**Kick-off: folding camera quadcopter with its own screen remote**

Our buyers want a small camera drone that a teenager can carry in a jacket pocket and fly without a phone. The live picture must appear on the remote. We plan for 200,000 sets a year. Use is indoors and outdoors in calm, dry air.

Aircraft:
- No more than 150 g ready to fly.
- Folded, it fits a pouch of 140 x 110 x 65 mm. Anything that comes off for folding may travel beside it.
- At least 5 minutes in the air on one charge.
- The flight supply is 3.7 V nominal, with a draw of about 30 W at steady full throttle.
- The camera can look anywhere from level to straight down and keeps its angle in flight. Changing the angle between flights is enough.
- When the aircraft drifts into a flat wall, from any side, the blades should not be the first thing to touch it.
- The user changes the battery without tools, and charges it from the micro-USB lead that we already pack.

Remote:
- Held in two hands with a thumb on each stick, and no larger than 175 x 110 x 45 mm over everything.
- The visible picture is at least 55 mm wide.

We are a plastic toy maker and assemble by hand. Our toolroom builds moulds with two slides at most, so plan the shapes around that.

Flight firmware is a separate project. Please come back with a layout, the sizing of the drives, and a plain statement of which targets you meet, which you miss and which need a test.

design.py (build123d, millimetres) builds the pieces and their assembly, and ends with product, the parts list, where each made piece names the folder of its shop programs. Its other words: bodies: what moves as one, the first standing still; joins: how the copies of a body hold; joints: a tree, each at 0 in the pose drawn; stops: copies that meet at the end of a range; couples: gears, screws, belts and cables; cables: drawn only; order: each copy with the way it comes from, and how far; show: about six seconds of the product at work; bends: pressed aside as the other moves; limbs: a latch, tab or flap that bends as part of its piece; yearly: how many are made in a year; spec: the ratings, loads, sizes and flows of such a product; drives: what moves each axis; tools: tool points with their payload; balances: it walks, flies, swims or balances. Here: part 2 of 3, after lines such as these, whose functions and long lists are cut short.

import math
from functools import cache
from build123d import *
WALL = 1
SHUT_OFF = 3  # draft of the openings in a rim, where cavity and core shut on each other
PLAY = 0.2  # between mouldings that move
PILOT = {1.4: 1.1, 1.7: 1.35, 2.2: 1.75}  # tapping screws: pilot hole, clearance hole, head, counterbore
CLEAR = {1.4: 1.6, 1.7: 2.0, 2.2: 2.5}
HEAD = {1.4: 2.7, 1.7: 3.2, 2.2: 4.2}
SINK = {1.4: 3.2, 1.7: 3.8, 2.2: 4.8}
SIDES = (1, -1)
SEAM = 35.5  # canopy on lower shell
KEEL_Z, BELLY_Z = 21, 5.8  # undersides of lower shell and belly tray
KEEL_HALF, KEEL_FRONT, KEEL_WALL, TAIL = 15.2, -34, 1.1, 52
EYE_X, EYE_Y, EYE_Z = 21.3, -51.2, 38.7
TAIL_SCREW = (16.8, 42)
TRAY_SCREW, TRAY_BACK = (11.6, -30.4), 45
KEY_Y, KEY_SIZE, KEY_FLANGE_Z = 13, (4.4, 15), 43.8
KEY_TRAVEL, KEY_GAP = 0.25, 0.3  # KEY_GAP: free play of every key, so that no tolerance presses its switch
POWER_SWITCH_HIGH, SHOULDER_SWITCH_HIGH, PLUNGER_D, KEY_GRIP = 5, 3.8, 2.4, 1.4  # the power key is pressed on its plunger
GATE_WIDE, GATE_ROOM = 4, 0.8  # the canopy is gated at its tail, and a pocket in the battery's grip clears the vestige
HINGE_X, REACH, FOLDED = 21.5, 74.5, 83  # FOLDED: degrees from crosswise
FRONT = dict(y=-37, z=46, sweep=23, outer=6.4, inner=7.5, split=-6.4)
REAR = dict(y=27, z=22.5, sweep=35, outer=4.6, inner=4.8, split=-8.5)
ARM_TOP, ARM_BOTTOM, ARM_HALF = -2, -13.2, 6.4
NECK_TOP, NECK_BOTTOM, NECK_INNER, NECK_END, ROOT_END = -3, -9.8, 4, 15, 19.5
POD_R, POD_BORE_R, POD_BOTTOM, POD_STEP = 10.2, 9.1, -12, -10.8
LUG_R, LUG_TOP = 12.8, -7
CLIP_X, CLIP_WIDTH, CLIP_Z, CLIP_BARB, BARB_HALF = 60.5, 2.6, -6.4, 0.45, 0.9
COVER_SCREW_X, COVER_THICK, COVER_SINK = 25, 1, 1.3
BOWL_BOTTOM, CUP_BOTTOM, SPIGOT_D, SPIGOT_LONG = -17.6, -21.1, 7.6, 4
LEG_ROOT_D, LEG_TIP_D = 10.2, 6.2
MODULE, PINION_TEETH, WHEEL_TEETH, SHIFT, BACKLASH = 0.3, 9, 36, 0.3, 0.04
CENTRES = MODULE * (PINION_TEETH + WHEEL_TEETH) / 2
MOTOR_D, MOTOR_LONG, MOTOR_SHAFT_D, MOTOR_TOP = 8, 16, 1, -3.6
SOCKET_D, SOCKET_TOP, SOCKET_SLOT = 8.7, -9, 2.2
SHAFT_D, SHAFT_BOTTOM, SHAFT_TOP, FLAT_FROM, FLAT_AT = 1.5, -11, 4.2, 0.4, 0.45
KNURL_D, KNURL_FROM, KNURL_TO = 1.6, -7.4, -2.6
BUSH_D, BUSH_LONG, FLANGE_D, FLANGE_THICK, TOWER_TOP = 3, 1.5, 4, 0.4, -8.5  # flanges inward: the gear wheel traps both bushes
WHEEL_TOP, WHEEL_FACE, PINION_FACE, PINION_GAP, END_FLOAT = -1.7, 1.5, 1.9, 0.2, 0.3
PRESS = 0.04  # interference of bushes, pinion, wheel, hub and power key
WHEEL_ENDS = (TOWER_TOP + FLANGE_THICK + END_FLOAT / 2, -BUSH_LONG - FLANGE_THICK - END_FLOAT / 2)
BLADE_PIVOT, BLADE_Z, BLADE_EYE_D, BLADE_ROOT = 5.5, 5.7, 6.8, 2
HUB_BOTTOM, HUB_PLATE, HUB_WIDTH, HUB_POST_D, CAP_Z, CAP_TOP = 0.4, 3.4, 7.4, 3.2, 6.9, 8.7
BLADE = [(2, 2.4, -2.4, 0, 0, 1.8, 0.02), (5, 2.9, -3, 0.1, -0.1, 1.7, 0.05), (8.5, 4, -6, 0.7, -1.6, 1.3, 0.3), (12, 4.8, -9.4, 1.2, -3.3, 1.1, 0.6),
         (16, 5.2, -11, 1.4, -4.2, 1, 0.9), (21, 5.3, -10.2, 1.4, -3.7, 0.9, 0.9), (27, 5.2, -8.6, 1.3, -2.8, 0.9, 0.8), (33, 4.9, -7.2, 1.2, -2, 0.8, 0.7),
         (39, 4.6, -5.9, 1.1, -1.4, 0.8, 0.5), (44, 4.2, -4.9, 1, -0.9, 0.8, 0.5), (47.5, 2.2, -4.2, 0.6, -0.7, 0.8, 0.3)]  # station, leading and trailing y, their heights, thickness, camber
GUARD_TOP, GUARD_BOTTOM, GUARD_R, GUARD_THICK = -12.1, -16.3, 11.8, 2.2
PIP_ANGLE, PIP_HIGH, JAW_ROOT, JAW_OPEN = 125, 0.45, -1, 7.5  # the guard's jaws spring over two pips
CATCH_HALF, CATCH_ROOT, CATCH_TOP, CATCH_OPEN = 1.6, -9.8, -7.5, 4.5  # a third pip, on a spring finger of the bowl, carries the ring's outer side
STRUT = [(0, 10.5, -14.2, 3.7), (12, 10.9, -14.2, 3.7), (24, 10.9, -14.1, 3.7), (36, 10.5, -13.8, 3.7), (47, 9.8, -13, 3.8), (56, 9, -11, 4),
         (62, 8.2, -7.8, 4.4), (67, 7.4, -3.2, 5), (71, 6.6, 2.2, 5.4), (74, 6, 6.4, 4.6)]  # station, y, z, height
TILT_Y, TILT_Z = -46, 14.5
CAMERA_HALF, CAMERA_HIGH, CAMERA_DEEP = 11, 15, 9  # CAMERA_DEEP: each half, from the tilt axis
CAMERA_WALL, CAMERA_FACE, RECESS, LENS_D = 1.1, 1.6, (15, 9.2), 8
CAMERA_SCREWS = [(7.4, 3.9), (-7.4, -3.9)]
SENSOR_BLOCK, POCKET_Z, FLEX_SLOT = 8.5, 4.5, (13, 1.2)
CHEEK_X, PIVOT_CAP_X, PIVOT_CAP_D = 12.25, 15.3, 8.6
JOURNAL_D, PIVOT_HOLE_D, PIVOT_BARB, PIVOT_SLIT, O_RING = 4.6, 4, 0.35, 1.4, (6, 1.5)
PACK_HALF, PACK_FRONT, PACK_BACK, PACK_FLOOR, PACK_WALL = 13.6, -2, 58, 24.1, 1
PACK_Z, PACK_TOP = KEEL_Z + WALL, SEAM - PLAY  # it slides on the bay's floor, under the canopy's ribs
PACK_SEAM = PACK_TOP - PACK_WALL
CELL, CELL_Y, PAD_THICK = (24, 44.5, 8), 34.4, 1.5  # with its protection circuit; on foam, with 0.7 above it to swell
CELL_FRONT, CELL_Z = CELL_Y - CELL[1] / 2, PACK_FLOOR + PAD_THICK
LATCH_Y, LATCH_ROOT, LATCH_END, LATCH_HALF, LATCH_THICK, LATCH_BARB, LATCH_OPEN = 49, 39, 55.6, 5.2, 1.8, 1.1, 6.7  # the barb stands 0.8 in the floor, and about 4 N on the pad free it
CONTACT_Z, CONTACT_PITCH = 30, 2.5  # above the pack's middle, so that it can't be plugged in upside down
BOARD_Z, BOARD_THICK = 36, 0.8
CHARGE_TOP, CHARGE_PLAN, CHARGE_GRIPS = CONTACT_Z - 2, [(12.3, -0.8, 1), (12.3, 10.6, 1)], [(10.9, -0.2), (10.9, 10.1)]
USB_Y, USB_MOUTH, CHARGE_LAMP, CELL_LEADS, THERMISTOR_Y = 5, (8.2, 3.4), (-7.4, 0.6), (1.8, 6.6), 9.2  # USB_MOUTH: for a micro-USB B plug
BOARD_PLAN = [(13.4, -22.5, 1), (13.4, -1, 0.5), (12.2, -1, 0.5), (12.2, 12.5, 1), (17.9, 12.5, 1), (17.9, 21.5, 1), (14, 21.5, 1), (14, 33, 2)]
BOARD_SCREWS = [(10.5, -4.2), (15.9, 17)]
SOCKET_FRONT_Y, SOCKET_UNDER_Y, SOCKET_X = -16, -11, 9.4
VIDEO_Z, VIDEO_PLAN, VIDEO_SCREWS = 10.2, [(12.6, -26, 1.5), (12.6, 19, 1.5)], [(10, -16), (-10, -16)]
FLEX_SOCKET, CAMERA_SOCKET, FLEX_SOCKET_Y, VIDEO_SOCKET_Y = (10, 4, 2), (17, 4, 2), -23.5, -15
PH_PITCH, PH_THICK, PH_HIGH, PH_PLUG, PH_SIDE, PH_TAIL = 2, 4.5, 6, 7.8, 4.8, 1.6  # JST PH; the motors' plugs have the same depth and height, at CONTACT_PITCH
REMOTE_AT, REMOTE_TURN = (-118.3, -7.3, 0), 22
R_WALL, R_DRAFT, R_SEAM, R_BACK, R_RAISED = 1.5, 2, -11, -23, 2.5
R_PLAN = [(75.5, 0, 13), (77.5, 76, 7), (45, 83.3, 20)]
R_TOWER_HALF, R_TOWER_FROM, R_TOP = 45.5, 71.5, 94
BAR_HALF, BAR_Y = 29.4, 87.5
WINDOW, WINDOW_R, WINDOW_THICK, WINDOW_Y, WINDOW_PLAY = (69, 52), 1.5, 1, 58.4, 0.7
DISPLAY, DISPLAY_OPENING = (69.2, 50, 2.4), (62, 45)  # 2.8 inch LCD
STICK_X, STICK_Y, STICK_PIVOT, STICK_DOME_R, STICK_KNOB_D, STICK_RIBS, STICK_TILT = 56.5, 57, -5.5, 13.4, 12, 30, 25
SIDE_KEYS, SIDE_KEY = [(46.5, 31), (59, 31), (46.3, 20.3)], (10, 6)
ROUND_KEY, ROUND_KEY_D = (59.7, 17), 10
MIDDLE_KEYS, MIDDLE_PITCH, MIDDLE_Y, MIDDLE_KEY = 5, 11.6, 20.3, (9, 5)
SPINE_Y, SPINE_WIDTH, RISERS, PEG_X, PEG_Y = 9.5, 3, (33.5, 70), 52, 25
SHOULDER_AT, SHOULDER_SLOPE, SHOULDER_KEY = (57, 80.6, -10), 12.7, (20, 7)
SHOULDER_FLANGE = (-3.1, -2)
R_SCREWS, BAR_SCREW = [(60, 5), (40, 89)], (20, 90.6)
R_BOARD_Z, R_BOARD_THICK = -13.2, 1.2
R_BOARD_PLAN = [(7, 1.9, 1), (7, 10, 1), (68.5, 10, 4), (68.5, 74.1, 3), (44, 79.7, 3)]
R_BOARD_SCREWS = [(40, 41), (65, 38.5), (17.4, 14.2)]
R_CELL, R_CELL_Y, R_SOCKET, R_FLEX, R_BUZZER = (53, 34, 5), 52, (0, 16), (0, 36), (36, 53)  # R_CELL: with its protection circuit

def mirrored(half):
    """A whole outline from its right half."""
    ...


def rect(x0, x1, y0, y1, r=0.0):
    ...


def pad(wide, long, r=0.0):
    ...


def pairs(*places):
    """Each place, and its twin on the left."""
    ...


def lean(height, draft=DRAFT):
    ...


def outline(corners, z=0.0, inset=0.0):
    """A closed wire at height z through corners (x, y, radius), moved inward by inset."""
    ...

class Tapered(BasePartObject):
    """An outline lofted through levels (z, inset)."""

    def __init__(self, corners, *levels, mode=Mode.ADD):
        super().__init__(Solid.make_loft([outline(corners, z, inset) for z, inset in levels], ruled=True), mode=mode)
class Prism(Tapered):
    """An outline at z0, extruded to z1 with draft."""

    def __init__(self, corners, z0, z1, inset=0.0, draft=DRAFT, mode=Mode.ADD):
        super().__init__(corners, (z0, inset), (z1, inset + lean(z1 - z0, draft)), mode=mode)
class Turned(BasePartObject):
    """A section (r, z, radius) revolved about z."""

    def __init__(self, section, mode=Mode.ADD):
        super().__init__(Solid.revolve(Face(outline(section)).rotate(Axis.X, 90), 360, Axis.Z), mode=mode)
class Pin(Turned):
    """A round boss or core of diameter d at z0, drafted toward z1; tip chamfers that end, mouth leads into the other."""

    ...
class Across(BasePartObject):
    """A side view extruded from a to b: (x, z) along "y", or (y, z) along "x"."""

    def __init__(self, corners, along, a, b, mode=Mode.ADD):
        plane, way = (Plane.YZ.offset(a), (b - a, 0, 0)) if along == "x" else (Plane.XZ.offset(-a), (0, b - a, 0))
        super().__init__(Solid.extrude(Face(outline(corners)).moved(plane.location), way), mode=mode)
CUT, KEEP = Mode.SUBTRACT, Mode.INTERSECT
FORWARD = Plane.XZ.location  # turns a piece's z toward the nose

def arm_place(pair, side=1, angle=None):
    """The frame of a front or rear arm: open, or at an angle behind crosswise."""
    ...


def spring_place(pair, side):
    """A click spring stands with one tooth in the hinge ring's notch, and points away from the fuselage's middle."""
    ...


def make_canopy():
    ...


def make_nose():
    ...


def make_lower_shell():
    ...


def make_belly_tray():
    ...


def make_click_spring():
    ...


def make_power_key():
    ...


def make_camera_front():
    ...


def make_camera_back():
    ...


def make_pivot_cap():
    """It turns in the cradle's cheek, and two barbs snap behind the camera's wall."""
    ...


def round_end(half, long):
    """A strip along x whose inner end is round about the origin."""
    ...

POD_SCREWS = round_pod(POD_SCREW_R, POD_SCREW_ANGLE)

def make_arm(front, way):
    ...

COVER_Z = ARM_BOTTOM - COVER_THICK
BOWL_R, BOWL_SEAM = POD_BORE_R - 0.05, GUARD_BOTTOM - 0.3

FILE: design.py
def cover_openings():
    """From below: pockets of the pod's screws, the slit round the guard's catch, and the socket's slots for the leads and the cooling air."""
    motor_x, half, finger = REACH - CENTRES, SOCKET_SLOT / 2, REACH + BOWL_R - 1.05
    slits = []
    for z in (CATCH_ROOT, CUP_BOTTOM):  # it opens downward, but hardly on the catch's back
        more = lean(CATCH_ROOT - z, SHUT_OFF)
        slit = [(finger - 1.1 - more, CATCH_HALF + 1 + more), (REACH + POD_R + more, CATCH_HALF + 1 + more), (REACH + POD_R + more, CATCH_HALF - more), (finger + lean(CATCH_ROOT - z, 0.6), CATCH_HALF - more)]
        slits.append(outline(slit + [(x, -y) for x, y in reversed(slit)], z))
    with BuildPart() as part:
        with Locations(*POD_SCREWS):
            Prism(round_end(SINK[1.4] / 2, 2.6), POD_STEP - WALL, CUP_BOTTOM, inset=0.1, draft=-SHUT_OFF)
        add(Solid.make_loft(slits, ruled=True))
        Prism(rect(motor_x - 6.4, motor_x - 3.4, -half, half), ARM_BOTTOM, CUP_BOTTOM, inset=0.1, draft=-SHUT_OFF)
        Prism(rect(motor_x - 4, motor_x, -half, half), CUP_BOTTOM, MOTOR_TOP - MOTOR_LONG + 1.4, draft=0.6)
        Prism(rect(motor_x - 2.2, motor_x + 0.1, -5.6, 5.6), CUP_BOTTOM, MOTOR_TOP - MOTOR_LONG + 1.4, draft=0.6)
    return part.part


@cache
def make_cover(front, way):
    pair, motor_x = FRONT if front else REAR, REACH - CENTRES
    foot = CUP_BOTTOM - SPIGOT_LONG if front else -REAR["z"]
    plan = [(ROOT_END + 0.3, -pair["outer"]), (REACH - 12, -ARM_HALF), (REACH - 6.6, -ARM_HALF + 0.1), (REACH - 6.6, ARM_HALF - 0.1), (REACH - 12, ARM_HALF), (ROOT_END + 0.3, pair["inner"] if front else pair["outer"])]
    with BuildPart() as part:
        Prism(plan, ARM_BOTTOM, COVER_Z, draft=15)
        with BuildPart(), Locations((REACH, 0)):  # the catch hangs from this arch
            Turned([(BOWL_R - 1, POD_STEP), (BOWL_R - 0.12, POD_STEP), (BOWL_R - 0.17, CATCH_TOP), (BOWL_R - 0.95, CATCH_TOP)])
            Prism(rect(0, POD_R, -CATCH_HALF - 2.3, CATCH_HALF + 2.3), POD_STEP, CATCH_TOP, mode=KEEP)
        with Locations((REACH, 0)):  # the bowl that takes the guard, with its pips
            for angle in (-PIP_ANGLE, 0, PIP_ANGLE):
                with PolarLocations(BOWL_R + PIP_HIGH + 0.05 - 1.2, 1, angle):
                    Turned([(0, GUARD_BOTTOM + 0.25), (0.8, GUARD_BOTTOM - 0.02), (1.2, BOWL_SEAM), (0.3, BOWL_BOTTOM + 0.1), (0, BOWL_BOTTOM + 0.1)])
            Turned([(0, POD_STEP), (BOWL_R - 0.08, POD_STEP), (BOWL_R, BOWL_SEAM), (BOWL_R - 0.5, BOWL_BOTTOM),
                    (LEG_ROOT_D / 2 + 0.3, BOWL_BOTTOM - 1.6), (LEG_ROOT_D / 2, CUP_BOTTOM), (0, CUP_BOTTOM)])
        Prism(rect(REACH - 12, REACH - 3, -ARM_HALF - 0.1, ARM_HALF + 0.1), POD_STEP + 0.1, ARM_BOTTOM, mode=CUT)
        # motor socket with an air gap between four ribs, bearing tower, spigot or foot
        with Locations((motor_x, 0)):
            Turned([(0, SOCKET_TOP), (SOCKET_D / 2 + 0.85, SOCKET_TOP), (SOCKET_D / 2 + 0.92, ARM_BOTTOM), (SOCKET_D / 2 + 0.82, CUP_BOTTOM + 0.05, 0.9), (0, CUP_BOTTOM + 0.05)])
        with BuildPart(mode=CUT):
            with Locations((REACH, 0)):
                Turned([(0, POD_STEP), (BOWL_R - 1, POD_STEP), (BOWL_R - 1.1, BOWL_BOTTOM + 0.9), (LEG_ROOT_D / 2 - 0.6, BOWL_BOTTOM - 0.6), (0, BOWL_BOTTOM - 0.6)])
            with Locations((motor_x, 0)):
                Pin(SOCKET_D + 2.1, CUP_BOTTOM, SOCKET_TOP, draft=0.6, mode=CUT)
            with Locations(*POD_SCREWS):
                Prism(round_end(SINK[1.4] / 2 + 0.8, 2), POD_STEP, CUP_BOTTOM, draft=-SHUT_OFF, mode=CUT)
        with Locations((REACH, 0)):
            Pin(5.4, BOWL_BOTTOM - 1, TOWER_TOP, draft=0.6)
            Pin(SPIGOT_D, CUP_BOTTOM + 0.5, foot, draft=0.5 if front else 10, tip=0.4)
            Pin(BUSH_D - PRESS, TOWER_TOP, TOWER_TOP - BUSH_LONG - 0.1, draft=0, mouth=0.2, mode=CUT)
            Pin(2, TOWER_TOP, SHAFT_BOTTOM - 1, draft=0, mode=CUT)
            Pin(3.2, foot, SHAFT_BOTTOM - 0.5, mode=CUT)
        with BuildPart(mode=CUT):
            with Locations((motor_x, 0)):
                Pin(SOCKET_D, TOWER_TOP + 0.1, MOTOR_TOP - MOTOR_LONG, draft=0.6)
                with PolarLocations(MOTOR_D / 2 + 0.66, 4, 45):
                    Pin(1.4, MOTOR_TOP - MOTOR_LONG, SOCKET_TOP - 0.3, draft=0, tip=0.3, mode=CUT)
        Prism(rect(motor_x - 6.4, motor_x - 3.4, -SOCKET_SLOT / 2, SOCKET_SLOT / 2), SOCKET_TOP + 0.1, ARM_BOTTOM, mode=CUT)
        add(cover_openings(), mode=CUT)
        with Locations(*POD_SCREWS):
            Pin(CLEAR[1.4], POD_STEP, POD_STEP - WALL, draft=0, mode=CUT)
        for side in SIDES:  # clips, each with a window under its barb
            Prism(rect(CLIP_X - 2.4, CLIP_X + 2.4, side * (ARM_HALF - 1.8), side * (ARM_HALF + 1.1), 0.5), ARM_BOTTOM, COVER_Z - 1, draft=5)
            Prism(rect(CLIP_X - CLIP_WIDTH / 2, CLIP_X + CLIP_WIDTH / 2, side * (ARM_HALF + 0.05), side * (ARM_HALF + 1.05)), ARM_BOTTOM, CLIP_Z + 1.6, draft=0.6)
            Across([(side * (ARM_HALF + 0.3), CLIP_Z + 0.05), (side * (ARM_HALF - CLIP_BARB), CLIP_Z + 0.05), (side * (ARM_HALF - CLIP_BARB), CLIP_Z + 0.4), (side * (ARM_HALF + 0.3), CLIP_Z + 1.6)], "x", CLIP_X - BARB_HALF, CLIP_X + BARB_HALF)
            Prism(rect(CLIP_X - 1.35, CLIP_X + 1.35, side * (ARM_HALF - 1), side * (ARM_HALF + 0.05)), COVER_Z - 1.1, ARM_BOTTOM + 0.1, mode=CUT)
        with Locations((COVER_SCREW_X, 0)):
            Pin(SINK[1.4] + 2, ARM_BOTTOM, ARM_BOTTOM + COVER_SINK, draft=3)
            Pin(SINK[1.4], COVER_Z, COVER_Z + COVER_SINK, mode=CUT)
            Pin(CLEAR[1.4], ARM_BOTTOM + COVER_SINK, COVER_Z, draft=0, mode=CUT)
        if way < 0:
            mirror(about=Plane.XZ, mode=Mode.REPLACE)
    return part.part


@cache
def make_leg():
    top, bore = FRONT["z"] + CUP_BOTTOM, SPIGOT_D / 2 + 0.05
    with BuildPart() as part:
        Turned([(0, 0), (LEG_TIP_D / 2, 0, 1.2), (LEG_ROOT_D / 2, top), (bore + 0.3, top), (bore, top - 0.3), (bore - 0.04, top - SPIGOT_LONG - 0.3), (LEG_TIP_D / 2 - 1, WALL, 0.4), (0, WALL)])
    return part.part


@cache
def make_guard():
    middle, half = (GUARD_TOP + GUARD_BOTTOM) / 2, GUARD_THICK / 2
    reach, bar_y, bar_z, _ = STRUT[-1]
    with BuildPart() as part:
        Turned([(POD_BORE_R + 0.05, GUARD_TOP), (POD_BORE_R, middle), (POD_BORE_R + 0.05, GUARD_BOTTOM), (GUARD_R - 0.2, GUARD_BOTTOM, 0.4), (GUARD_R, middle), (GUARD_R - 0.2, GUARD_TOP, 0.4)])
        Tapered(rect(-16, 0, -ARM_HALF - 0.2, ARM_HALF + 0.2), (GUARD_TOP + 1, -0.1), (middle, 0), (GUARD_BOTTOM - 1, -0.1), mode=CUT)
        Prism(rect(POD_R + 0.3, LUG_R - 1.3, -2.4, 2.4), GUARD_TOP - 0.5, GUARD_TOP + 1.6)
        with Locations(*((JAW_ROOT - 0.6, side * (POD_BORE_R - 1.6)) for side in SIDES)):  # thins the jaws' roots
            Pin(5, GUARD_TOP, GUARD_BOTTOM, draft=0, mode=CUT)
        for side in SIDES:
            add(Solid.make_loft([Wire.make_polygon([(x, side * y + a * (half - 0.2 * abs(b)), z + b * high / 2) for a, b in ((1, -1), (1, 0), (1, 1), (-1, 1), (-1, 0), (-1, -1))])
                                 for x, y, z, high in STRUT]))
        Tapered(rect(reach - 1.6, reach + 1.2, -bar_y - half - 0.3, bar_y + half + 0.3, 0.8), (bar_z - 2.4, 0.25), (bar_z, 0), (bar_z + 2.4, 0.25))
    return part.part


# ================================================================ rotor drive
def teeth(count, shift):
    """An involute outline with 20 degrees of pressure angle and a tooth on +x."""
    pitch, pressure = MODULE * count / 2, math.radians(20)
    base, tip, root = pitch * math.cos(pressure), pitch + MODULE * (1 + shift) - 0.02, pitch - MODULE * (1.25 - shift)
    involute = lambda r: math.tan(a := math.acos(min(base / r, 1))) - a
    half = lambda r: (MODULE * (math.pi / 2 + 2 * shift * math.tan(pressure)) - BACKLASH) / (2 * pitch) + involute(pitch) - involute(r)
    at = lambda r, angle: Vector(r * math.cos(angle), r * math.sin(angle))
    start, edges = max(base, root), []
    for k in range(count):
        middle = 2 * math.pi * k / count
        rising, falling = ([at(r, middle + side * half(r)) for r in (start, (start + tip) / 2, tip)] for side in (-1, 1))
        gap = [falling[0], *([at(root, middle + half(root)), at(root, middle + 2 * math.pi / count - half(root))] if root < base else []), at(start, middle + 2 * math.pi / count - half(start))]
        edges += [Edge.make_three_point_arc(*rising), Edge.make_line(rising[2], falling[2]), Edge.make_three_point_arc(*falling[::-1]), *(Edge.make_line(a, b) for a, b in zip(gap, gap[1:]))]
    return Face(Wire(edges))


@cache
def make_pinion():
    with BuildPart() as part:
        extrude(teeth(PINION_TEETH, SHIFT), PINION_FACE, dir=(0, 0, 1))
        Pin(MOTOR_SHAFT_D - PRESS, 0, PINION_FACE, draft=0, mode=CUT)
    return part.part


@cache
def make_gear_wheel():
    under = WHEEL_TOP - WHEEL_FACE
    with BuildPart() as part:
        extrude(Pos(0, 0, under) * teeth(WHEEL_TEETH, -SHIFT), WHEEL_FACE, dir=(0, 0, 1))
        Pin(8, WHEEL_TOP, under + 1, draft=10, mode=CUT)
        Pin(3.6, under + 0.5, WHEEL_ENDS[0])
        Pin(3.4, under + 0.5, WHEEL_ENDS[1])
        Pin(KNURL_D - PRESS, *WHEEL_ENDS, draft=0, mouth=0.2, mode=CUT)
    return part.part


@cache
def make_rotor_shaft():
    r = SHAFT_D / 2
    with BuildPart() as part:
        Turned([(0, SHAFT_BOTTOM), (r - 0.2, SHAFT_BOTTOM), (r, SHAFT_BOTTOM + 0.2), (r, SHAFT_TOP - 0.2), (r - 0.2, SHAFT_TOP), (0, SHAFT_TOP)])
        Pin(KNURL_D, KNURL_FROM, KNURL_TO, draft=0)  # knurled seat of the gear wheel
        Prism(rect(-1, 1, FLAT_AT, 1), FLAT_FROM, SHAFT_TOP, draft=0, mode=CUT)  # the hub's seat is knurled too, and ground to pass the bush
    return part.part


@cache
def make_hub():
    plate_top = BLADE_Z - BLADE_ROOT / 2 - 0.1
    with BuildPart() as part:
        Pin(HUB_WIDTH, HUB_PLATE, HUB_BOTTOM, draft=2, tip=0.3)
        Prism(pad(2 * BLADE_PIVOT + HUB_WIDTH, HUB_WIDTH + 0.1, HUB_WIDTH / 2 - 0.1), HUB_PLATE, plate_top, draft=2)
        with Locations(*pairs((BLADE_PIVOT, 0))):
            Pin(HUB_POST_D, plate_top, CAP_Z, draft=0.6, tip=0.2)
            Pin(PILOT[1.4], CAP_Z, HUB_PLATE, draft=0, mode=CUT)
        Prism(pad(2.4, HUB_WIDTH - 0.2), plate_top, CAP_Z)  # carries the cap's middle, and stops the blades
        with BuildPart(mode=CUT):  # D-shaped bore
            Pin(SHAFT_D - PRESS, HUB_BOTTOM, SHAFT_TOP, draft=0, mouth=0.3)
            Prism(rect(-1, 1, FLAT_AT, 1.2), HUB_BOTTOM + 0.3, SHAFT_TOP, draft=0, mode=CUT)
    return part.part


@cache
def make_hub_cap():
    with BuildPart() as part:
        Prism(pad(2 * BLADE_PIVOT + HUB_WIDTH, HUB_WIDTH + 0.1, HUB_WIDTH / 2 - 0.1), CAP_Z, CAP_TOP, draft=3)
        fillet(part.edges().group_by(Axis.Z)[-1], 0.5)
        with Locations(*pairs((BLADE_PIVOT, 0))):
            Pin(SINK[1.4], CAP_TOP, CAP_Z + 0.9, mode=CUT)
            Pin(CLEAR[1.4], CAP_TOP, CAP_Z, draft=0, mode=CUT)
        Pin(3, CAP_TOP, CAP_TOP - 0.6, draft=10, mode=CUT)
    return part.part


def blade_section(x, lead, trail, lead_z, trail_z, thick, camber):
    arc = lambda dz, swell: [Vector(x, lead, lead_z + dz), Vector(x, (lead + trail) / 2, (lead_z + trail_z) / 2 + camber + dz + swell), Vector(x, trail, trail_z + dz)]
    upper, lower = arc(thick * 0.45, thick * 0.05), arc(-thick * 0.45, -thick * 0.05)
    return Wire([Edge.make_three_point_arc(*upper), Edge.make_line(upper[2], lower[2]), Edge.make_three_point_arc(*lower[::-1]), Edge.make_line(lower[0], upper[0])])


@cache
def make_blade(spin):
    """spin: 1 for a rotor that turns anticlockwise from above."""
    with BuildPart() as part:
        add(Solid.make_loft([blade_section(*row) for row in BLADE]))
        Pin(BLADE_EYE_D, -BLADE_ROOT / 2, BLADE_ROOT / 2)
        Pin(HUB_POST_D + PLAY, -BLADE_ROOT / 2, BLADE_ROOT / 2, draft=0, mouth=0.2, mode=CUT)
        if spin < 0:
            mirror(about=Plane.XZ, mode=Mode.REPLACE)
    return part.part


# ================================================================ battery pack
PACK_PLAN = mirrored([(PACK_HALF, PACK_FRONT, 1.5), (PACK_HALF, TAIL + 0.1), (KEEL_HALF, TAIL + 0.1, 0.8), (KEEL_HALF - 0.4, PACK_BACK, 3)])
PACK_ROOM = rect(-PACK_HALF, PACK_HALF, PACK_FRONT, PACK_BACK, 2)
PAD_PLAN = mirrored([(CELL[0] / 2 - 0.5, CELL_FRONT + 1, 1), (CELL[0] / 2 - 0.5, LATCH_END, 1), (LATCH_HALF + 1.5, LATCH_END, 1), (LATCH_HALF + 1.5, LATCH_ROOT, 1)])


@cache
def make_battery_case():
    under, latch_z, taper = PACK_FLOOR - PACK_WALL, PACK_FLOOR - LATCH_THICK, lean(PACK_SEAM - PACK_Z, 0.6)
    with BuildPart() as part:
        Tapered(PACK_PLAN, (PACK_SEAM, 0), (PACK_Z + 0.6, taper), (PACK_Z, taper + 0.4))
        Prism(PACK_ROOM, PACK_SEAM, PACK_FLOOR, PACK_WALL, draft=0.6, mode=CUT)
        Prism(PACK_ROOM, PACK_Z, under, PACK_WALL + 0.3, draft=5, mode=CUT)  # leaves a rim to slide on
        Prism(rect(-PACK_HALF - 0.4, PACK_HALF + 0.4, TAIL + 1.1, TAIL + 3.5), PACK_SEAM, PACK_FLOOR, draft=0.6, mode=CUT)  # takes the lid's rear tongues
        for side in SIDES:  # the wall between the cell and the charge board
            Prism(rect(side * 4, side * (PACK_HALF - 0.5), CELL_FRONT - 1.4, CELL_FRONT - 0.3), PACK_FLOOR, CELL_Z + CELL[2] - 1, draft=0.6)
        with Locations(*pairs(*CHARGE_GRIPS)):
            Prism(pad(4, 1.8), PACK_FLOOR, CHARGE_TOP - BOARD_THICK)
        Prism(rect(-2.6, 2.6, PACK_FRONT - 1, PACK_FRONT + 2), PACK_SEAM, CONTACT_Z - 1.2, mode=CUT)
        with Locations((PACK_HALF, USB_Y)):
            Prism(pad(3, USB_MOUTH[0]), PACK_SEAM, CHARGE_TOP - 0.3, inset=-0.1, mode=CUT)
        # latch: a tapered tongue on a cross bar of the floor, with a barb and a finger pad
        Prism(mirrored([(PACK_HALF - 1, LATCH_ROOT - 5), (PACK_HALF - 1, LATCH_ROOT), (LATCH_HALF + 0.5, LATCH_ROOT), (LATCH_HALF + 0.5, LATCH_END + 0.5)]), under + 0.1, latch_z, inset=-0.1)
        Prism(mirrored([(LATCH_HALF, LATCH_END), (LATCH_HALF, LATCH_ROOT), (LATCH_HALF + 1.1, LATCH_ROOT), (LATCH_HALF + 1.1, LATCH_END + 1.1)]), PACK_FLOOR + 0.1, latch_z - 0.1, draft=0, mode=CUT)
        Across([(LATCH_ROOT + 1, PACK_FLOOR), (LATCH_END + 0.1, latch_z + PACK_WALL), (LATCH_END + 0.1, PACK_FLOOR)], "x", -LATCH_HALF - 0.1, LATCH_HALF + 0.1, mode=CUT)
        Across([(LATCH_Y - 3, latch_z), (LATCH_Y - 0.6, latch_z - LATCH_BARB), (LATCH_Y, latch_z - LATCH_BARB), (LATCH_Y, latch_z)], "x", 0.6 - LATCH_HALF, LATCH_HALF - 0.6)
        Prism(rect(0.4 - LATCH_HALF, LATCH_HALF - 0.4, TAIL + 0.8, LATCH_END - 0.2, 0.5), latch_z, KEEL_Z, draft=5)
    return part.part


@cache
def make_battery_lid():
    top = PACK_TOP
    with BuildPart() as part:
        Prism(PACK_PLAN, PACK_SEAM, top)
        Across([(PACK_FRONT, top - 0.5), (PACK_FRONT + 1, top), (PACK_FRONT, top)], "x", -20, 20, mode=CUT)  # leads it under the canopy
        with BuildPart():  # the grip behind the canopy
            Prism(rect(-KEEL_HALF + 0.5, KEEL_HALF - 0.5, TAIL + 0.2, PACK_BACK - 0.1, 2.6), top, top + 3, draft=2)
            Across([(TAIL, top + 3), (PACK_BACK, top + 0.4), (PACK_BACK, top + 4), (TAIL, top + 4)], "x", -20, 20, mode=CUT)
            Prism(rect(-GATE_WIDE / 2 - 1, GATE_WIDE / 2 + 1, TAIL - 1, TAIL + GATE_ROOM, 0.5), top, top + 4, draft=-2, mode=CUT)
        Across([(TAIL + 1.8, PACK_SEAM), (TAIL + 1.9, top + 1.1), (PACK_BACK - 1.6, top), (PACK_BACK - 1.5, PACK_SEAM)], "x", -12, 12, mode=CUT)
        # tabs that close the case over the socket and the charging port
        Prism(rect(-2.4, 2.4, PACK_FRONT, PACK_FRONT + 1.12), PACK_SEAM, CONTACT_Z + 1.2, draft=0.6)
        with Locations((PACK_HALF - PACK_WALL / 2, USB_Y)):
            Prism(pad(PACK_WALL, USB_MOUTH[0] - 0.1), PACK_SEAM, CHARGE_TOP - 0.3 + USB_MOUTH[1], draft=0.6)
        with Locations(*pairs(*CHARGE_GRIPS)):  # tongues that locate the lid and hold the charge board down
            Tapered(pad(3.3, 1.3), (PACK_SEAM, 0), (CHARGE_TOP + 0.4, 0.11), (CHARGE_TOP, 0.3))
        with Locations(*pairs((PACK_HALF - 0.25, TAIL + 2.3))):
            Prism(pad(1.2, 2.3), PACK_SEAM, PACK_SEAM - 1.5, draft=5)
        with Locations(CHARGE_LAMP):
            Pin(1.2, PACK_SEAM, top, draft=0, mode=CUT)
    return part.part


@cache
def make_cell_pad():
    """Self-adhesive foam under the cell, cut out over the latch."""
    with BuildPart() as part:
        Prism(PAD_PLAN, 0, PAD_THICK, draft=0)
    return part.part


# ================================================================ boards
def bare_board(plan, thick, holes=(), d=0):
    with BuildPart() as part:
        extrude(Face(outline(mirrored(plan))), thick, dir=(0, 0, 1))
        if holes:
            with Locations(*holes):
                Hole(d / 2)
    return part.part


@cache
def make_flight_board():
    return bare_board(BOARD_PLAN, BOARD_THICK, pairs(*BOARD_SCREWS), CLEAR[1.4])


@cache
def make_video_board():
    return bare_board(VIDEO_PLAN, BOARD_THICK, VIDEO_SCREWS, CLEAR[1.4])


@cache
def make_charge_board():
    return bare_board(CHARGE_PLAN, BOARD_THICK)


@cache
def make_remote_board():
    return bare_board(R_BOARD_PLAN, R_BOARD_THICK, pairs(*R_BOARD_SCREWS), CLEAR[1.7])


# ================================================================ remote
KEYS = [(place, pad(*SIDE_KEY, 2.9)) for place in pairs(*SIDE_KEYS)] + [(place, pad(ROUND_KEY_D, ROUND_KEY_D, ROUND_KEY_D / 2 - 0.1)) for place in pairs(ROUND_KEY)]
KEYS += [(((k - MIDDLE_KEYS // 2) * MIDDLE_PITCH, MIDDLE_Y), pad(*MIDDLE_KEY, 2.4)) for k in range(MIDDLE_KEYS)]
KEY_FRAME_Z, KEY_FRAME_THICK, TACT_HIGH = -R_WALL - 0.2, 1, 5
KEY_PEGS = [(0, SPINE_Y), *pairs((RISERS[0], SPINE_Y), (PEG_X, SPINE_Y), *((x, PEG_Y) for x in RISERS))]
R_BOARD_TOP = R_BOARD_Z + R_BOARD_THICK


def key_root(x, y):
    """Where a key's spring arm leaves the spine or the nearer riser."""
    if abs(x) < RISERS[0]:
        return x, SPINE_Y + SPINE_WIDTH / 2 + 0.6
    riser = math.copysign(min(RISERS, key=lambda at: abs(at - abs(x))), x)
    return riser + math.copysign(SPINE_WIDTH / 2 + 0.1, x - riser), y


def shoulder_place(side):
    x, y, z = SHOULDER_AT
    return Location((side * x, y, z), -side * SHOULDER_SLOPE) * Rot(-90, 0, 0)


@cache
def remote_body(face, inset=0.0):
    """One half of the remote from its seam to face, or with an inset the room in it."""
    way, edge = math.copysign(1, face - R_SEAM), 3 if face > R_SEAM else 4
    raised = R_RAISED * (way > 0 and not inset)
    with BuildPart() as part:
        for plan, z in ((mirrored(R_PLAN), face), (rect(-R_TOWER_HALF, R_TOWER_HALF, R_TOWER_FROM, R_TOP, 5.5), face + raised)):
            with BuildPart() as block:
                Prism(plan, R_SEAM - way * bool(inset), z - way * inset, inset, R_DRAFT)
                fillet(block.edges().group_by(Axis.Z)[-1 if way > 0 else 0], edge - inset)
                if z != face:
                    Across([(R_TOWER_FROM + up, out) for up, out in ((-1, -1.5), (6.5, -0.3), (11, z + 0.1), (-1, z + 0.1))], "x", -50, 50, mode=CUT)
    return part.part


def remote_openings(way):
    """Notches in the rim for the shoulder keys and the USB socket."""
    end, (long, wide) = SHOULDER_AT[2] + way * (SHOULDER_KEY[1] / 2 + PLAY), SHOULDER_KEY
    with BuildPart() as part:
        with Locations(*(Location((side * SHOULDER_AT[0], SHOULDER_AT[1] - 0.5, 0), -side * SHOULDER_SLOPE) for side in SIDES)):
            Prism(pad(long + 1, 4.4), R_SEAM - way, end, draft=SHUT_OFF)
        Prism(rect(-4.4, 4.4, -1, 2.5), R_SEAM - way, R_BOARD_TOP + 1.5 + way * 1.8, draft=SHUT_OFF)
    return part.part

def bar_notch():
    with BuildPart() as part:
        Prism(rect(-BAR_HALF, BAR_HALF, BAR_Y, R_TOP + 2), R_RAISED + 1, R_SEAM - 1, inset=-0.1, draft=-SHUT_OFF)
    return part.part


@cache
def make_remote_front():
    wide, high = WINDOW
    with BuildPart() as part:
        add(remote_body(0))
        with Locations((0, WINDOW_Y)):
            Tapered(pad(wide + 4.6, high + 6, 3.5), (-0.5, 0), (R_RAISED - 0.6, 0.3), (R_RAISED + 0.05, 0.9))
        Prism(rect(-35.3, 35.3, 7.5, 27.5, 1), 0.5, -0.3, draft=10, mode=CUT)
        add(remote_body(0, R_WALL), mode=CUT)
        with Locations((0, WINDOW_Y)):
            Prism(pad(wide + WINDOW_PLAY, high + WINDOW_PLAY, 1.7), R_RAISED + 0.5, R_RAISED - 1.1, mode=CUT)
            Prism(pad(*DISPLAY_OPENING, 0.5), R_RAISED, -R_WALL - 0.5, draft=2, mode=CUT)
            with Locations(*pairs((DISPLAY[0] / 2 + 0.9, -15), (DISPLAY[0] / 2 + 0.9, 15))):  # ribs round the display
                Prism(pad(1.2, 8), -R_WALL + 0.3, -R_WALL - 2.8)
        with Locations(*pairs((STICK_X, STICK_Y))):
            well = STICK_DOME_R + 0.5
            Turned([(0, -3), (well + 1.3, -3), (well + 1.4, -1.2), (18.4, -1.2), (18.2, 0.4), (well + 1.6, R_RAISED, 1), (0, R_RAISED)])
            Pin(2 * well + 0.2, R_RAISED, -3, mouth=0.4, mode=CUT)
        for place, shape in KEYS:
            with Locations(place):
                Prism(shape, -R_WALL - 0.1, 0.5, inset=-0.3, mode=CUT)
        # bosses and pegs
        with Locations(*pairs(*R_SCREWS)):
            Pin(5.2, -R_WALL + 0.3, R_SEAM, draft=0.6)
            Pin(PILOT[2.2], R_SEAM, -R_WALL, draft=0.6, mouth=0.3, mode=CUT)
        with Locations(*pairs((R_SCREWS[0][0], R_WALL + 0.6), (R_SCREWS[1][0], R_TOP - R_WALL - 0.6))):
            Prism(pad(1.6, 2.2), -R_WALL - 0.6, R_SEAM + 0.5, draft=0.6)
        with Locations(*pairs(*R_BOARD_SCREWS)):
            Pin(4.2, -R_WALL + 0.3, R_BOARD_TOP, draft=0.6)
            Pin(PILOT[1.7], R_BOARD_TOP, -R_WALL - 2, draft=0.6, mouth=0.3, mode=CUT)
        with Locations(*KEY_PEGS):
            Pin(3.2, -R_WALL + 0.3, KEY_FRAME_Z)
            Pin(1.88, -R_WALL, KEY_FRAME_Z - 2.4, draft=0, tip=0.3)
        add(bar_notch(), mode=CUT)
        add(remote_openings(1), mode=CUT)
    return part.part


@cache
def make_remote_back():
    floor = R_BACK + R_WALL
    with BuildPart() as towers:
        for places, d in ((pairs(*R_SCREWS), 2.2), (pairs(BAR_SCREW), 1.7)):
            with Locations(*places):
                Pin(SINK[d] + 2.8, R_BACK, R_SEAM, draft=0.6)
        add(remote_body(R_BACK, R_WALL / 2), mode=KEEP)
    with BuildPart() as part:
        add(remote_body(R_BACK))
        add(remote_body(R_BACK, R_WALL), mode=CUT)
        add(towers.part)
        for places, d in ((pairs(*R_SCREWS), 2.2), (pairs(BAR_SCREW), 1.7)):
            with Locations(*places):
                Pin(SINK[d] + 0.2, R_BACK - 0.1, R_SEAM - R_WALL, draft=0.6, mode=CUT)
                Pin(CLEAR[d], R_BACK, R_SEAM + 1, draft=0, mode=CUT)
        with Locations(*pairs((R_CELL[0] / 2 + 1, R_CELL_Y))), GridLocations(0, 18, 1, 2):  # ribs at the cell's ends, with a gap for its leads
            Prism(pad(1.2, 9), floor - 0.3, floor + 3.5)
        for side in SIDES:  # tongues that locate the front shell
            for y in (26, 50):
                x = R_PLAN[0][0] + (R_PLAN[1][0] - R_PLAN[0][0]) * y / R_PLAN[1][1] - R_WALL
                Prism(rect(side * (x - 1.5), side * (x + 0.4), y - 3, y + 3), floor + 0.5, R_SEAM, draft=0.6)
                Prism(rect(side * (x - 1.35), side * (x - 0.2), y - 2.8, y + 2.8), R_SEAM, R_SEAM + 1.6, draft=4)
        with Locations(*pairs((52, 25), (10, 26), (50, 72), (STICK_X, STICK_Y))):  # rests under the board
            Pin(2.6, floor - 0.3, R_BOARD_Z)
        with Locations(R_BUZZER), GridLocations(2.6, 0, 3, 1):  # sound slots
            Prism(pad(1.4, 8, 0.6), floor + 0.1, R_BACK - 0.1, mode=CUT)
        add(remote_openings(-1), mode=CUT)
    return part.part


@cache
def make_top_bar():
    plan = rect(-BAR_HALF, BAR_HALF, BAR_Y, R_TOP - 0.3, 0.5)
    foot = [(x + math.copysign(lean(R_RAISED - R_SEAM, SHUT_OFF) - 0.2, x), y, r) for x, y, r in plan]  # its ends lean like the notch in the front shell
    with BuildPart() as part:
        add(Solid.make_loft([outline(foot, R_SEAM), outline(plan, R_RAISED - 0.6, 0.2), outline(plan, R_RAISED + 0.2, 0.9)], ruled=True))
        Across([(R_TOP - 2.6, R_RAISED + 0.3), (R_TOP - 2, R_RAISED - 0.3), (R_TOP - 1.4, R_RAISED + 0.3)], "x", -BAR_HALF, BAR_HALF, mode=CUT)
        Prism(plan, R_SEAM, R_RAISED - 1.5, 1.2, draft=0.6, mode=CUT)
        with Locations(*pairs(BAR_SCREW)):
            Pin(4.4, R_RAISED - 1, R_SEAM, draft=0.6)
            Pin(PILOT[1.7], R_SEAM, R_SEAM + 8, draft=0.6, mouth=0.3, mode=CUT)
    return part.part


@cache
def make_window():
    with BuildPart() as part:
        with BuildSketch():
            RectangleRounded(*WINDOW, WINDOW_R)
        extrude(amount=WINDOW_THICK)
    return part.part


@cache
def make_key_frame():
    """Thirteen keys on spring arms from one spine."""
    top, under = KEY_FRAME_Z, KEY_FRAME_Z - KEY_FRAME_THICK
    riser_top = SIDE_KEYS[0][1] + 1
    with BuildPart() as part:
        with BuildSketch(Plane.XY.offset(top)):
            with Locations((0, SPINE_Y)):
                Rectangle(2 * RISERS[1], SPINE_WIDTH)
            with Locations(*pairs(*((x, (SPINE_Y + riser_top) / 2) for x in RISERS))):
                Rectangle(SPINE_WIDTH, riser_top - SPINE_Y)
            with Locations(*KEY_PEGS):
                Circle(2)
                Circle(0.9, mode=CUT)
        extrude(amount=-1.8)
        with BuildSketch(Plane.XY.offset(top)):
            for (x, y), _ in KEYS:
                root_x, root_y = key_root(x, y)
                with Locations(((x + root_x) / 2, (y + root_y) / 2)):
                    Rectangle(abs(x - root_x) + 1.4, abs(y - root_y) + 1.4)
        extrude(amount=-KEY_FRAME_THICK)
        for place, shape in KEYS:
            with Locations(place):
                Tapered(shape, (under, 0), (0.9, 0.08), (1.4, 0.6))
                Prism(shape, under, 0.2, 1.1, mode=CUT)
                Prism(pad(1.5, 2 * shape[2][1] - 1), 0.6, R_BOARD_TOP + TACT_HIGH + KEY_GAP)
    return part.part


@cache
def make_shoulder_key():
    long, wide = SHOULDER_KEY
    with BuildPart() as part:
        Prism(pad(long, wide, 1.5), SHOULDER_FLANGE[1], 2.6, draft=2)
        fillet(part.edges().group_by(Axis.Z)[-1], 1)
        Prism(pad(long + 2, wide + 1.6, 1.5), *SHOULDER_FLANGE)  # flange and stem
        Prism(pad(long, wide, 1.5), SHOULDER_FLANGE[0], 1.4, 1.2, mode=CUT)
        Pin(2.4, 1.8, -4)
    return part.part


STICK_SHAFT_D, STICK_SHAFT_TOP = 4, 15


@cache
def make_stick_cap():
    """About the stick's pivot."""
    outer, inner, knob, top, rim = STICK_DOME_R, STICK_DOME_R - 1.2, STICK_KNOB_D / 2, 19.5, 5.5
    with BuildPart() as part:
        Sphere(outer)
        with PolarLocations(0, STICK_RIBS):
            with BuildPart(mode=Mode.PRIVATE) as rib:
                with BuildSketch(Plane.XZ):
                    Circle(outer + 0.3)
                    Polygon((0, 0), (outer * 0.9, outer * 2), (outer * 2, outer * 0.6), align=None, mode=KEEP)
                extrude(amount=0.45, both=True)
            add(rib.part)
        Turned([(0, top - 1), (knob - 1.6, top - 0.4), (knob - 0.3, top + 0.3, 0.6), (knob, outer - 3), (0, outer - 3)])
        with PolarLocations(knob - 1.9, STICK_RIBS // 2):  # grip for the thumb
            Prism(pad(2.4, 0.9), top - 0.9, top + 0.15, draft=3)
        Prism(pad(40, 40), rim, -outer - 1, draft=0, mode=CUT)
        Sphere(inner, mode=CUT)  # inside
        Pin(2 * knob - 2.6, rim, top - 2.2, mode=CUT)
        Pin(STICK_SHAFT_D + 2.4, top - 1.8, STICK_SHAFT_TOP - 5)
        Pin(STICK_SHAFT_D - 0.08, STICK_SHAFT_TOP - 5, STICK_SHAFT_TOP, draft=0, mouth=0.3, mode=CUT)
    return part.part


# ================================================================ bought parts
@cache
def make_screw(d, long):
    high = 0.83 * d
    with BuildPart() as part:
        Turned([(0, -long), (0.1 * d, -long), (d / 2, -long + 0.8 * d), (d / 2, 0), (HEAD[d] / 2, 0), (HEAD[d] / 2, high * 0.58), (HEAD[d] * 0.35, high), (0, high)])
        with PolarLocations(0, 2, angular_range=180):
            Prism(pad(d * 1.1, d * 0.22), high, high * 0.45, draft=0, mode=CUT)
    return part.part


@cache
def make_motor():
    with BuildPart() as part:
        Turned([(0, -MOTOR_LONG), (MOTOR_D / 2, -MOTOR_LONG, 0.2), (MOTOR_D / 2, 0, 0.3), (0, 0)])
        Pin(MOTOR_SHAFT_D + 0.04, 0, -MOTOR_LONG + 2, draft=0, mode=CUT)
    return part.part


@cache
def make_motor_shaft():
    with BuildPart() as part:
        Pin(MOTOR_SHAFT_D, -MOTOR_LONG + 2.05, PINION_GAP + PINION_FACE, draft=0, tip=0.1)
    return part.part


@cache
def make_bush():
    bore = SHAFT_D / 2 + 0.02
    with BuildPart() as part:
        Turned([(bore, -BUSH_LONG), (BUSH_D / 2, -BUSH_LONG), (BUSH_D / 2, 0), (FLANGE_D / 2, 0), (FLANGE_D / 2, FLANGE_THICK), (bore, FLANGE_THICK)])
    return part.part


@cache
def make_o_ring():
    with BuildPart() as part:
        Torus(sum(O_RING) / 2, O_RING[1] / 2)
    return part.part


@cache
def make_lamp():
    with BuildPart() as part:
        Turned([(0, 0), (1.9, 0), (1.9, 1), (1.5, 1), (1.5, 5.16, 1.45), (0, 5.16)])
        with Locations(*pairs((1.25, 0))):
            Prism(pad(0.5, 0.5), 0, -4, draft=0)
    return part.part


@cache
def make_camera_module():
    with BuildPart() as part:
        Prism(pad(SENSOR_BLOCK, SENSOR_BLOCK), 1, CAMERA_DEEP - CAMERA_FACE, draft=0)
        Pin(LENS_D - 0.2, 1, CAMERA_DEEP - 0.2, draft=0, tip=0.3)
        Pin(4, CAMERA_DEEP - 0.2, CAMERA_DEEP - 0.7, draft=50, mode=CUT)
    return part.part


@cache
def make_block(wide, long, high, r=0.0):
    """Cells, display, and small sockets: a block that stands on z = 0."""
    with BuildPart() as part:
        Prism(pad(wide, long, r), 0, high, draft=0)
    return part.part


@cache
def make_socket(ways, lying=False, pitch=PH_PITCH):
    """For top or side entry, open toward +z, with a keyway."""
    with BuildPart() as part:
        Prism(pad(pitch * ways + 1.9, PH_SIDE if lying else PH_THICK), -PH_TAIL * lying, PH_HIGH, draft=0)
        Prism(pad(pitch * ways + 0.9, PH_THICK - 1), 1, PH_HIGH, draft=0, mode=CUT)
        Prism(rect(-0.6, 0.6, 0, PH_THICK), 2, PH_HIGH, draft=0, mode=CUT)
    return part.part


@cache
def make_plug(ways, pitch=PH_PITCH):
    with BuildPart() as part:
        Prism(pad(pitch * ways + 0.9, PH_THICK - 1), 1, PH_HIGH, inset=-0.02, draft=0)
        Prism(pad(pitch * ways + 1.8, PH_THICK - 1), PH_HIGH, PH_PLUG, draft=0)
        Prism(rect(-0.5, 0.5, 0, PH_THICK / 2), 2.2, PH_PLUG, draft=0)
    return part.part


@cache
def make_battery_header():
    with BuildPart() as part:
        Prism(rect(-3.5, 3.5, PACK_FRONT - 4, PACK_FRONT - 0.2), CONTACT_Z - 2, BOARD_Z, draft=0)
        with Locations(*(FORWARD * Pos(x, z) for x, z in pairs((CONTACT_PITCH / 2, CONTACT_Z)))):
            Pin(1, -PACK_FRONT + 1, -PACK_FRONT - 5, draft=0, tip=0.3)
    return part.part


@cache
def make_battery_socket():
    with BuildPart() as part:
        Prism(rect(-3.5, 3.5, PACK_FRONT + 1.15, PACK_FRONT + 6.2), CONTACT_Z - 2, CONTACT_Z + 2, draft=0)
        with Locations(*(FORWARD * Pos(x, z) for x, z in pairs((CONTACT_PITCH / 2, CONTACT_Z)))):
            Pin(1, -PACK_FRONT - 1.15, -PACK_FRONT - 5.4, draft=0, mouth=0.4, mode=CUT)
    return part.part


@cache
def make_switch():
    with BuildPart() as part:
        Prism(pad(4.5, 4.5), 0, 3, draft=0)
        Pin(PLUNGER_D + 0.1, 3, 2 - KEY_TRAVEL, draft=0, mode=CUT)
    return part.part


@cache
def make_switch_plunger(high):
    with BuildPart() as part:
        Pin(PLUNGER_D, 2, high, draft=0)
    return part.part


@cache
def make_stick():
    """About its pivot."""
    with BuildPart() as part:
        Prism(pad(14, 14, 1), R_BOARD_TOP - STICK_PIVOT, 4.5, draft=0)
        Cylinder(4.05, 12.1, rotation=(0, 90, 0), mode=CUT)
        Tapered(pad(7, 7), (2, 0), (4.5, -1.6), mode=CUT)
    return part.part


@cache
def make_stick_yoke():
    with BuildPart() as part:
        Cylinder(4, 12, rotation=(0, 90, 0))
        Cylinder(2.55, 5.1, rotation=(90, 0, 0), mode=CUT)
        Across([(-2.4, 0), (2.4, 0), (4.6, 4.1), (-4.6, 4.1)], "y", -2.1, 2.1, mode=CUT)
    return part.part


@cache
def make_stick_lever():
    with BuildPart() as part:
        Cylinder(2.5, 5, rotation=(90, 0, 0))
        Pin(STICK_SHAFT_D, 0, STICK_SHAFT_TOP, draft=0, tip=0.3)
    return part.part


# ================================================================ where things stand
# name, pair, side, spin (1: anticlockwise), hub's heading, each blade's angle off radial
ROTORS = [("front right", FRONT, 1, -1, 60, (-59, -105)), ("front left", FRONT, -1, 1, 0, (78, -58)),
          ("rear right", REAR, 1, 1, 90, (-70, 106)), ("rear left", REAR, -1, -1, 55, (85, -85))]
BLADE_SWING, BLADES_ASIDE = 108, 10
ARMS = [arm_place(pair, side) for _, pair, side, *_ in ROTORS]
PODS = [arm * Pos(REACH, 0) for arm in ARMS]
MOTORS = [arm * Pos(REACH - CENTRES, 0, MOTOR_TOP) for arm in ARMS]
HUBS = [Location(pod.position, rotor[4]) for pod, rotor in zip(PODS, ROTORS)]
PIVOTS = [[hub * Rot(0, 0, 180 * k) * Pos(BLADE_PIVOT, 0) for k in (0, 1)] for hub in HUBS]
UP = Rot(180, 0, 0)  # a screw driven from below
CAMERA = Pos(0, TILT_Y, TILT_Z) * FORWARD
TRUNNIONS = [Pos(0, TILT_Y, TILT_Z) * Rot(0, side * 90, 0) for side in SIDES]
EYES = [Pos(x, EYE_Y, EYE_Z) * FORWARD * Rot(0, 0, 90) for x, in pairs((EYE_X,))]
BOARD_TOP, VIDEO_TOP = BOARD_Z + BOARD_THICK, VIDEO_Z + BOARD_THICK
REMOTE = Location(REMOTE_AT, REMOTE_TURN) * FORWARD
STICKS = [REMOTE * Pos(x, y, STICK_PIVOT) for x, y in pairs((STICK_X, STICK_Y))]
SHOULDER_SWITCHES = [REMOTE * shoulder_place(side) * Pos(0, -0.25, -7.8) for side in SIDES]
lying = lambda x: Pos(x, SOCKET_FRONT_Y, BOARD_TOP + PH_SIDE / 2) * FORWARD
hanging = lambda x, turn=0: Pos(x, SOCKET_UNDER_Y, BOARD_Z) * UP * Rot(0, 0, turn)
MOTOR_SOCKETS = [lying(SOCKET_X), lying(-SOCKET_X), hanging(SOCKET_X, 180), hanging(-SOCKET_X, 180)]  # diagonal motors have plus on the same side of the key
CELL_SOCKET = REMOTE * Pos(*R_SOCKET, R_BOARD_Z - PH_SIDE / 2) * Rot(-90, 0, 0)
SOCKETS_4 = [lying(0), hanging(0), Pos(0, VIDEO_SOCKET_Y, VIDEO_TOP)]

if __name__ == "__main__":
    assembly = Compound(children=[
        Location() * make_lower_shell(),  # Lower shell-1
        Location() * make_canopy(),  # Canopy-1
        Location() * make_nose(),  # Nose-1
        Location() * make_belly_tray(),  # Belly tray-1
        *[spring_place(pair, side) * make_click_spring() for _, pair, side, *_ in ROTORS],  # Click spring
        *[eye * make_lamp() for eye in EYES],  # Eye lamp
        Pos(0, KEY_Y, KEY_FLANGE_Z) * make_power_key(),  # Power key-1
        Pos(0, KEY_Y, BOARD_TOP) * make_switch(),  # Power switch-1
        Pos(0, KEY_Y, BOARD_TOP) * make_switch_plunger(POWER_SWITCH_HIGH),  # Power switch plunger-1
        Pos(0, 0, BOARD_Z) * make_flight_board(),  # Flight board-1
        Pos(0, 0, VIDEO_Z) * make_video_board(),  # Video board-1
        Location() * make_battery_header(),  # Battery header-1
        Location() * make_battery_case(),  # Battery case-1
        Location() * make_battery_lid(),  # Battery lid-1
        Location() * make_battery_socket(),  # Battery socket-1
        Pos(0, 0, CHARGE_TOP - BOARD_THICK) * make_charge_board(),  # Charge board-1
        Pos(0, 0, PACK_FLOOR) * make_cell_pad(),  # Cell pad-1
        Pos(0, CELL_Y, CELL_Z) * make_block(*CELL, 1.5),  # Flight cell-1
        CAMERA * make_camera_front(),  # Camera front-1
        CAMERA * Rot(0, 180, 0) * make_camera_back(),  # Camera back-1
        CAMERA * make_camera_module(),  # Camera module-1
        *[end * Pos(0, 0, PIVOT_CAP_X) * make_pivot_cap() for end in TRUNNIONS],  # Pivot cap
        *[end * Pos(0, 0, (CAMERA_HALF + CHEEK_X) / 2) * make_o_ring() for end in TRUNNIONS],  # Friction ring
        ARMS[0] * make_arm(True, 1),  # Front arm right-1
        ARMS[1] * make_arm(True, -1),  # Front arm left-1
        ARMS[2] * make_arm(False, -1),  # Rear arm right-1
        ARMS[3] * make_arm(False, 1),  # Rear arm left-1
        ARMS[0] * make_cover(True, 1),  # Front cover right-1
        ARMS[1] * make_cover(True, -1),  # Front cover left-1
        *[arm * make_cover(False, 1) for arm in ARMS[2:]],  # Rear cover
        *[pod * Pos(0, 0, -FRONT["z"]) * make_leg() for pod in PODS[:2]],  # Leg
        *[pod * make_guard() for pod in PODS],  # Guard
        *[motor * make_motor() for motor in MOTORS],  # Motor
        *[motor * make_motor_shaft() for motor in MOTORS],  # Motor shaft
        *[motor * Pos(0, 0, PINION_GAP) * make_pinion() for motor in MOTORS],  # Pinion
        *[pod * Rot(0, 0, 180 / WHEEL_TEETH) * make_gear_wheel() for pod in PODS],  # Gear wheel
        *[hub * make_rotor_shaft() for hub in HUBS],  # Rotor shaft
        *[pod * seat * make_bush() for pod in PODS for seat in (Pos(0, 0, TOWER_TOP), Pos(0, 0, -BUSH_LONG) * UP)],  # Bush
        *[hub * make_hub() for hub in HUBS],  # Hub
        *[hub * make_hub_cap() for hub in HUBS],  # Hub cap
        *[pivot * Location((0, 0, BLADE_Z), angle) * make_blade(-1) for k in (0, 3) for pivot, angle in zip(PIVOTS[k], ROTORS[k][5])],  # Blade clockwise
        *[pivot * Location((0, 0, BLADE_Z), angle) * make_blade(1) for k in (1, 2) for pivot, angle in zip(PIVOTS[k], ROTORS[k][5])],  # Blade anticlockwise
        *[pivot * Pos(0, 0, CAP_Z + 0.9) * make_screw(1.4, 4) for pivots in PIVOTS for pivot in pivots],  # Blade screw
        *[arm * place * Pos(0, 0, POD_STEP - WALL) * UP * make_screw(1.4, 4) for arm in ARMS for place in POD_SCREWS],  # Pod screw
        *[arm * Pos(COVER_SCREW_X, 0, COVER_Z + COVER_SINK) * UP * make_screw(1.4, 4) for arm in ARMS],  # Cover screw
        *[arm * Pos(0, 0, NECK_BOTTOM - 1.2) * UP * make_screw(1.7, 8) for arm in ARMS],  # Hinge screw
        *[Pos(x, y, KEEL_Z - 1.2) * UP * make_screw(1.7, 5) for x, y in pairs(TRAY_SCREW)],  # Tray screw
        *[Pos(x, y, SEAM - WALL) * UP * make_screw(1.4, 4) for x, y in pairs(TAIL_SCREW)],  # Tail screw
        *[Pos(x, y, z) * make_screw(1.4, 4) for places, z in ((pairs(*BOARD_SCREWS), BOARD_TOP), (VIDEO_SCREWS, VIDEO_TOP)) for x, y in places],  # Board screw
        *[CAMERA * Pos(x, y, -1) * UP * make_screw(1.4, 4) for x, y in CAMERA_SCREWS],  # Camera screw
        *[place * make_socket(2, True, CONTACT_PITCH) for place in MOTOR_SOCKETS[:2]],  # Motor side socket
        *[place * make_socket(2, False, CONTACT_PITCH) for place in MOTOR_SOCKETS[2:]],  # Motor socket
        *[place * make_plug(2, CONTACT_PITCH) for place in MOTOR_SOCKETS],  # Motor plug
        CELL_SOCKET * make_socket(2, True),  # Two-way side socket-1
        CELL_SOCKET * make_plug(2),  # Two-way plug-1
        SOCKETS_4[0] * make_socket(4, True),  # Four-way side socket-1
        *[place * make_socket(4) for place in SOCKETS_4[1:]],  # Four-way socket
        *[place * make_plug(4) for place in SOCKETS_4],  # Four-way plug
        Pos(0, FLEX_SOCKET_Y, VIDEO_TOP) * make_block(*CAMERA_SOCKET),  # Camera socket-1
        REMOTE * Pos(*R_FLEX, R_BOARD_TOP) * make_block(*FLEX_SOCKET),  # Flex socket-1
        REMOTE * make_remote_front(),  # Remote front-1
        REMOTE * make_remote_back(),  # Remote back-1
        REMOTE * make_top_bar(),  # Top bar-1
        REMOTE * Pos(0, WINDOW_Y, R_RAISED - 1.1) * make_window(),  # Window-1
        REMOTE * Pos(0, WINDOW_Y, -R_WALL - DISPLAY[2]) * make_block(*DISPLAY),  # Display-1
        REMOTE * make_key_frame(),  # Key frame-1
        *[REMOTE * shoulder_place(side) * make_shoulder_key() for side in SIDES],  # Shoulder key
        *[place * make_switch() for place in SHOULDER_SWITCHES],  # Shoulder switch
        *[place * make_switch_plunger(SHOULDER_SWITCH_HIGH) for place in SHOULDER_SWITCHES],  # Shoulder switch plunger
        REMOTE * Pos(0, 0, R_BOARD_Z) * make_remote_board(),  # Remote board-1
        *[stick * make_stick() for stick in STICKS],  # Stick
        *[stick * make_stick_yoke() for stick in STICKS],  # Stick yoke
        *[stick * make_stick_lever() for stick in STICKS],  # Stick lever
        *[stick * make_stick_cap() for stick in STICKS],  # Stick cap
        REMOTE * Pos(0, R_CELL_Y, R_BACK + R_WALL) * make_block(*R_CELL, 1.5),  # Remote cell-1
        *[REMOTE * Pos(x, y, R_BOARD_Z) * UP * make_screw(1.7, 5) for x, y in pairs(*R_BOARD_SCREWS)],  # Remote board screw
        *[REMOTE * Pos(x, y, R_SEAM - R_WALL) * UP * make_screw(1.7, 8) for x, y in pairs(BAR_SCREW)],  # Bar screw
        *[REMOTE * Pos(x, y, R_SEAM - R_WALL) * UP * make_screw(2.2, 6.5) for x, y in pairs(*R_SCREWS)],  # Remote screw
    ])


# ================================================================ the product
xyz = lambda v: [round(c, 4) for c in (v.position if isinstance(v, Location) else v)]
spot = lambda place, *at: (place * Pos(*at)).position
heading = lambda place, *way: xyz(spot(place, *way) - place.position)
copies = lambda name, *numbers: [f"{name}-{n}" for n in numbers]
ABOVE, BELOW, BEHIND = [0, 0, 1], [0, 0, -1], [0, 1, 0]
FACE, REVERSE = heading(REMOTE, 0, 0, 1), heading(REMOTE, 0, 0, -1)


def put(what, way=None, travel=30):
    return {"put": what if isinstance(what, list) else [what], **({"from": way, "travel": travel} if way else {})}


def lead(d, colour, *corners):
    """A wire through corners (body, point), each rounded to four diameters."""
    runs = [b[1] - a[1] for a, b in zip(corners, corners[1:])]
    through = [[corners[0][0], xyz(corners[0][1]), xyz(runs[0].normalized())]]
    for (body, point), a, b in zip(corners[1:], runs, runs[1:]):
        cut = min(max(4 * d * math.tan(math.radians(a.get_angle(b)) / 2), d), 0.48 * a.length, 0.48 * b.length)
        through += [[body, xyz(point + run.normalized() * way * cut), xyz(run.normalized())] for run, way in ((a, -1), (b, 1))]
    return {"d": d, "finish": f"{colour} plastic", "through": through + [[corners[-1][0], xyz(corners[-1][1]), xyz(runs[-1].normalized())]]}
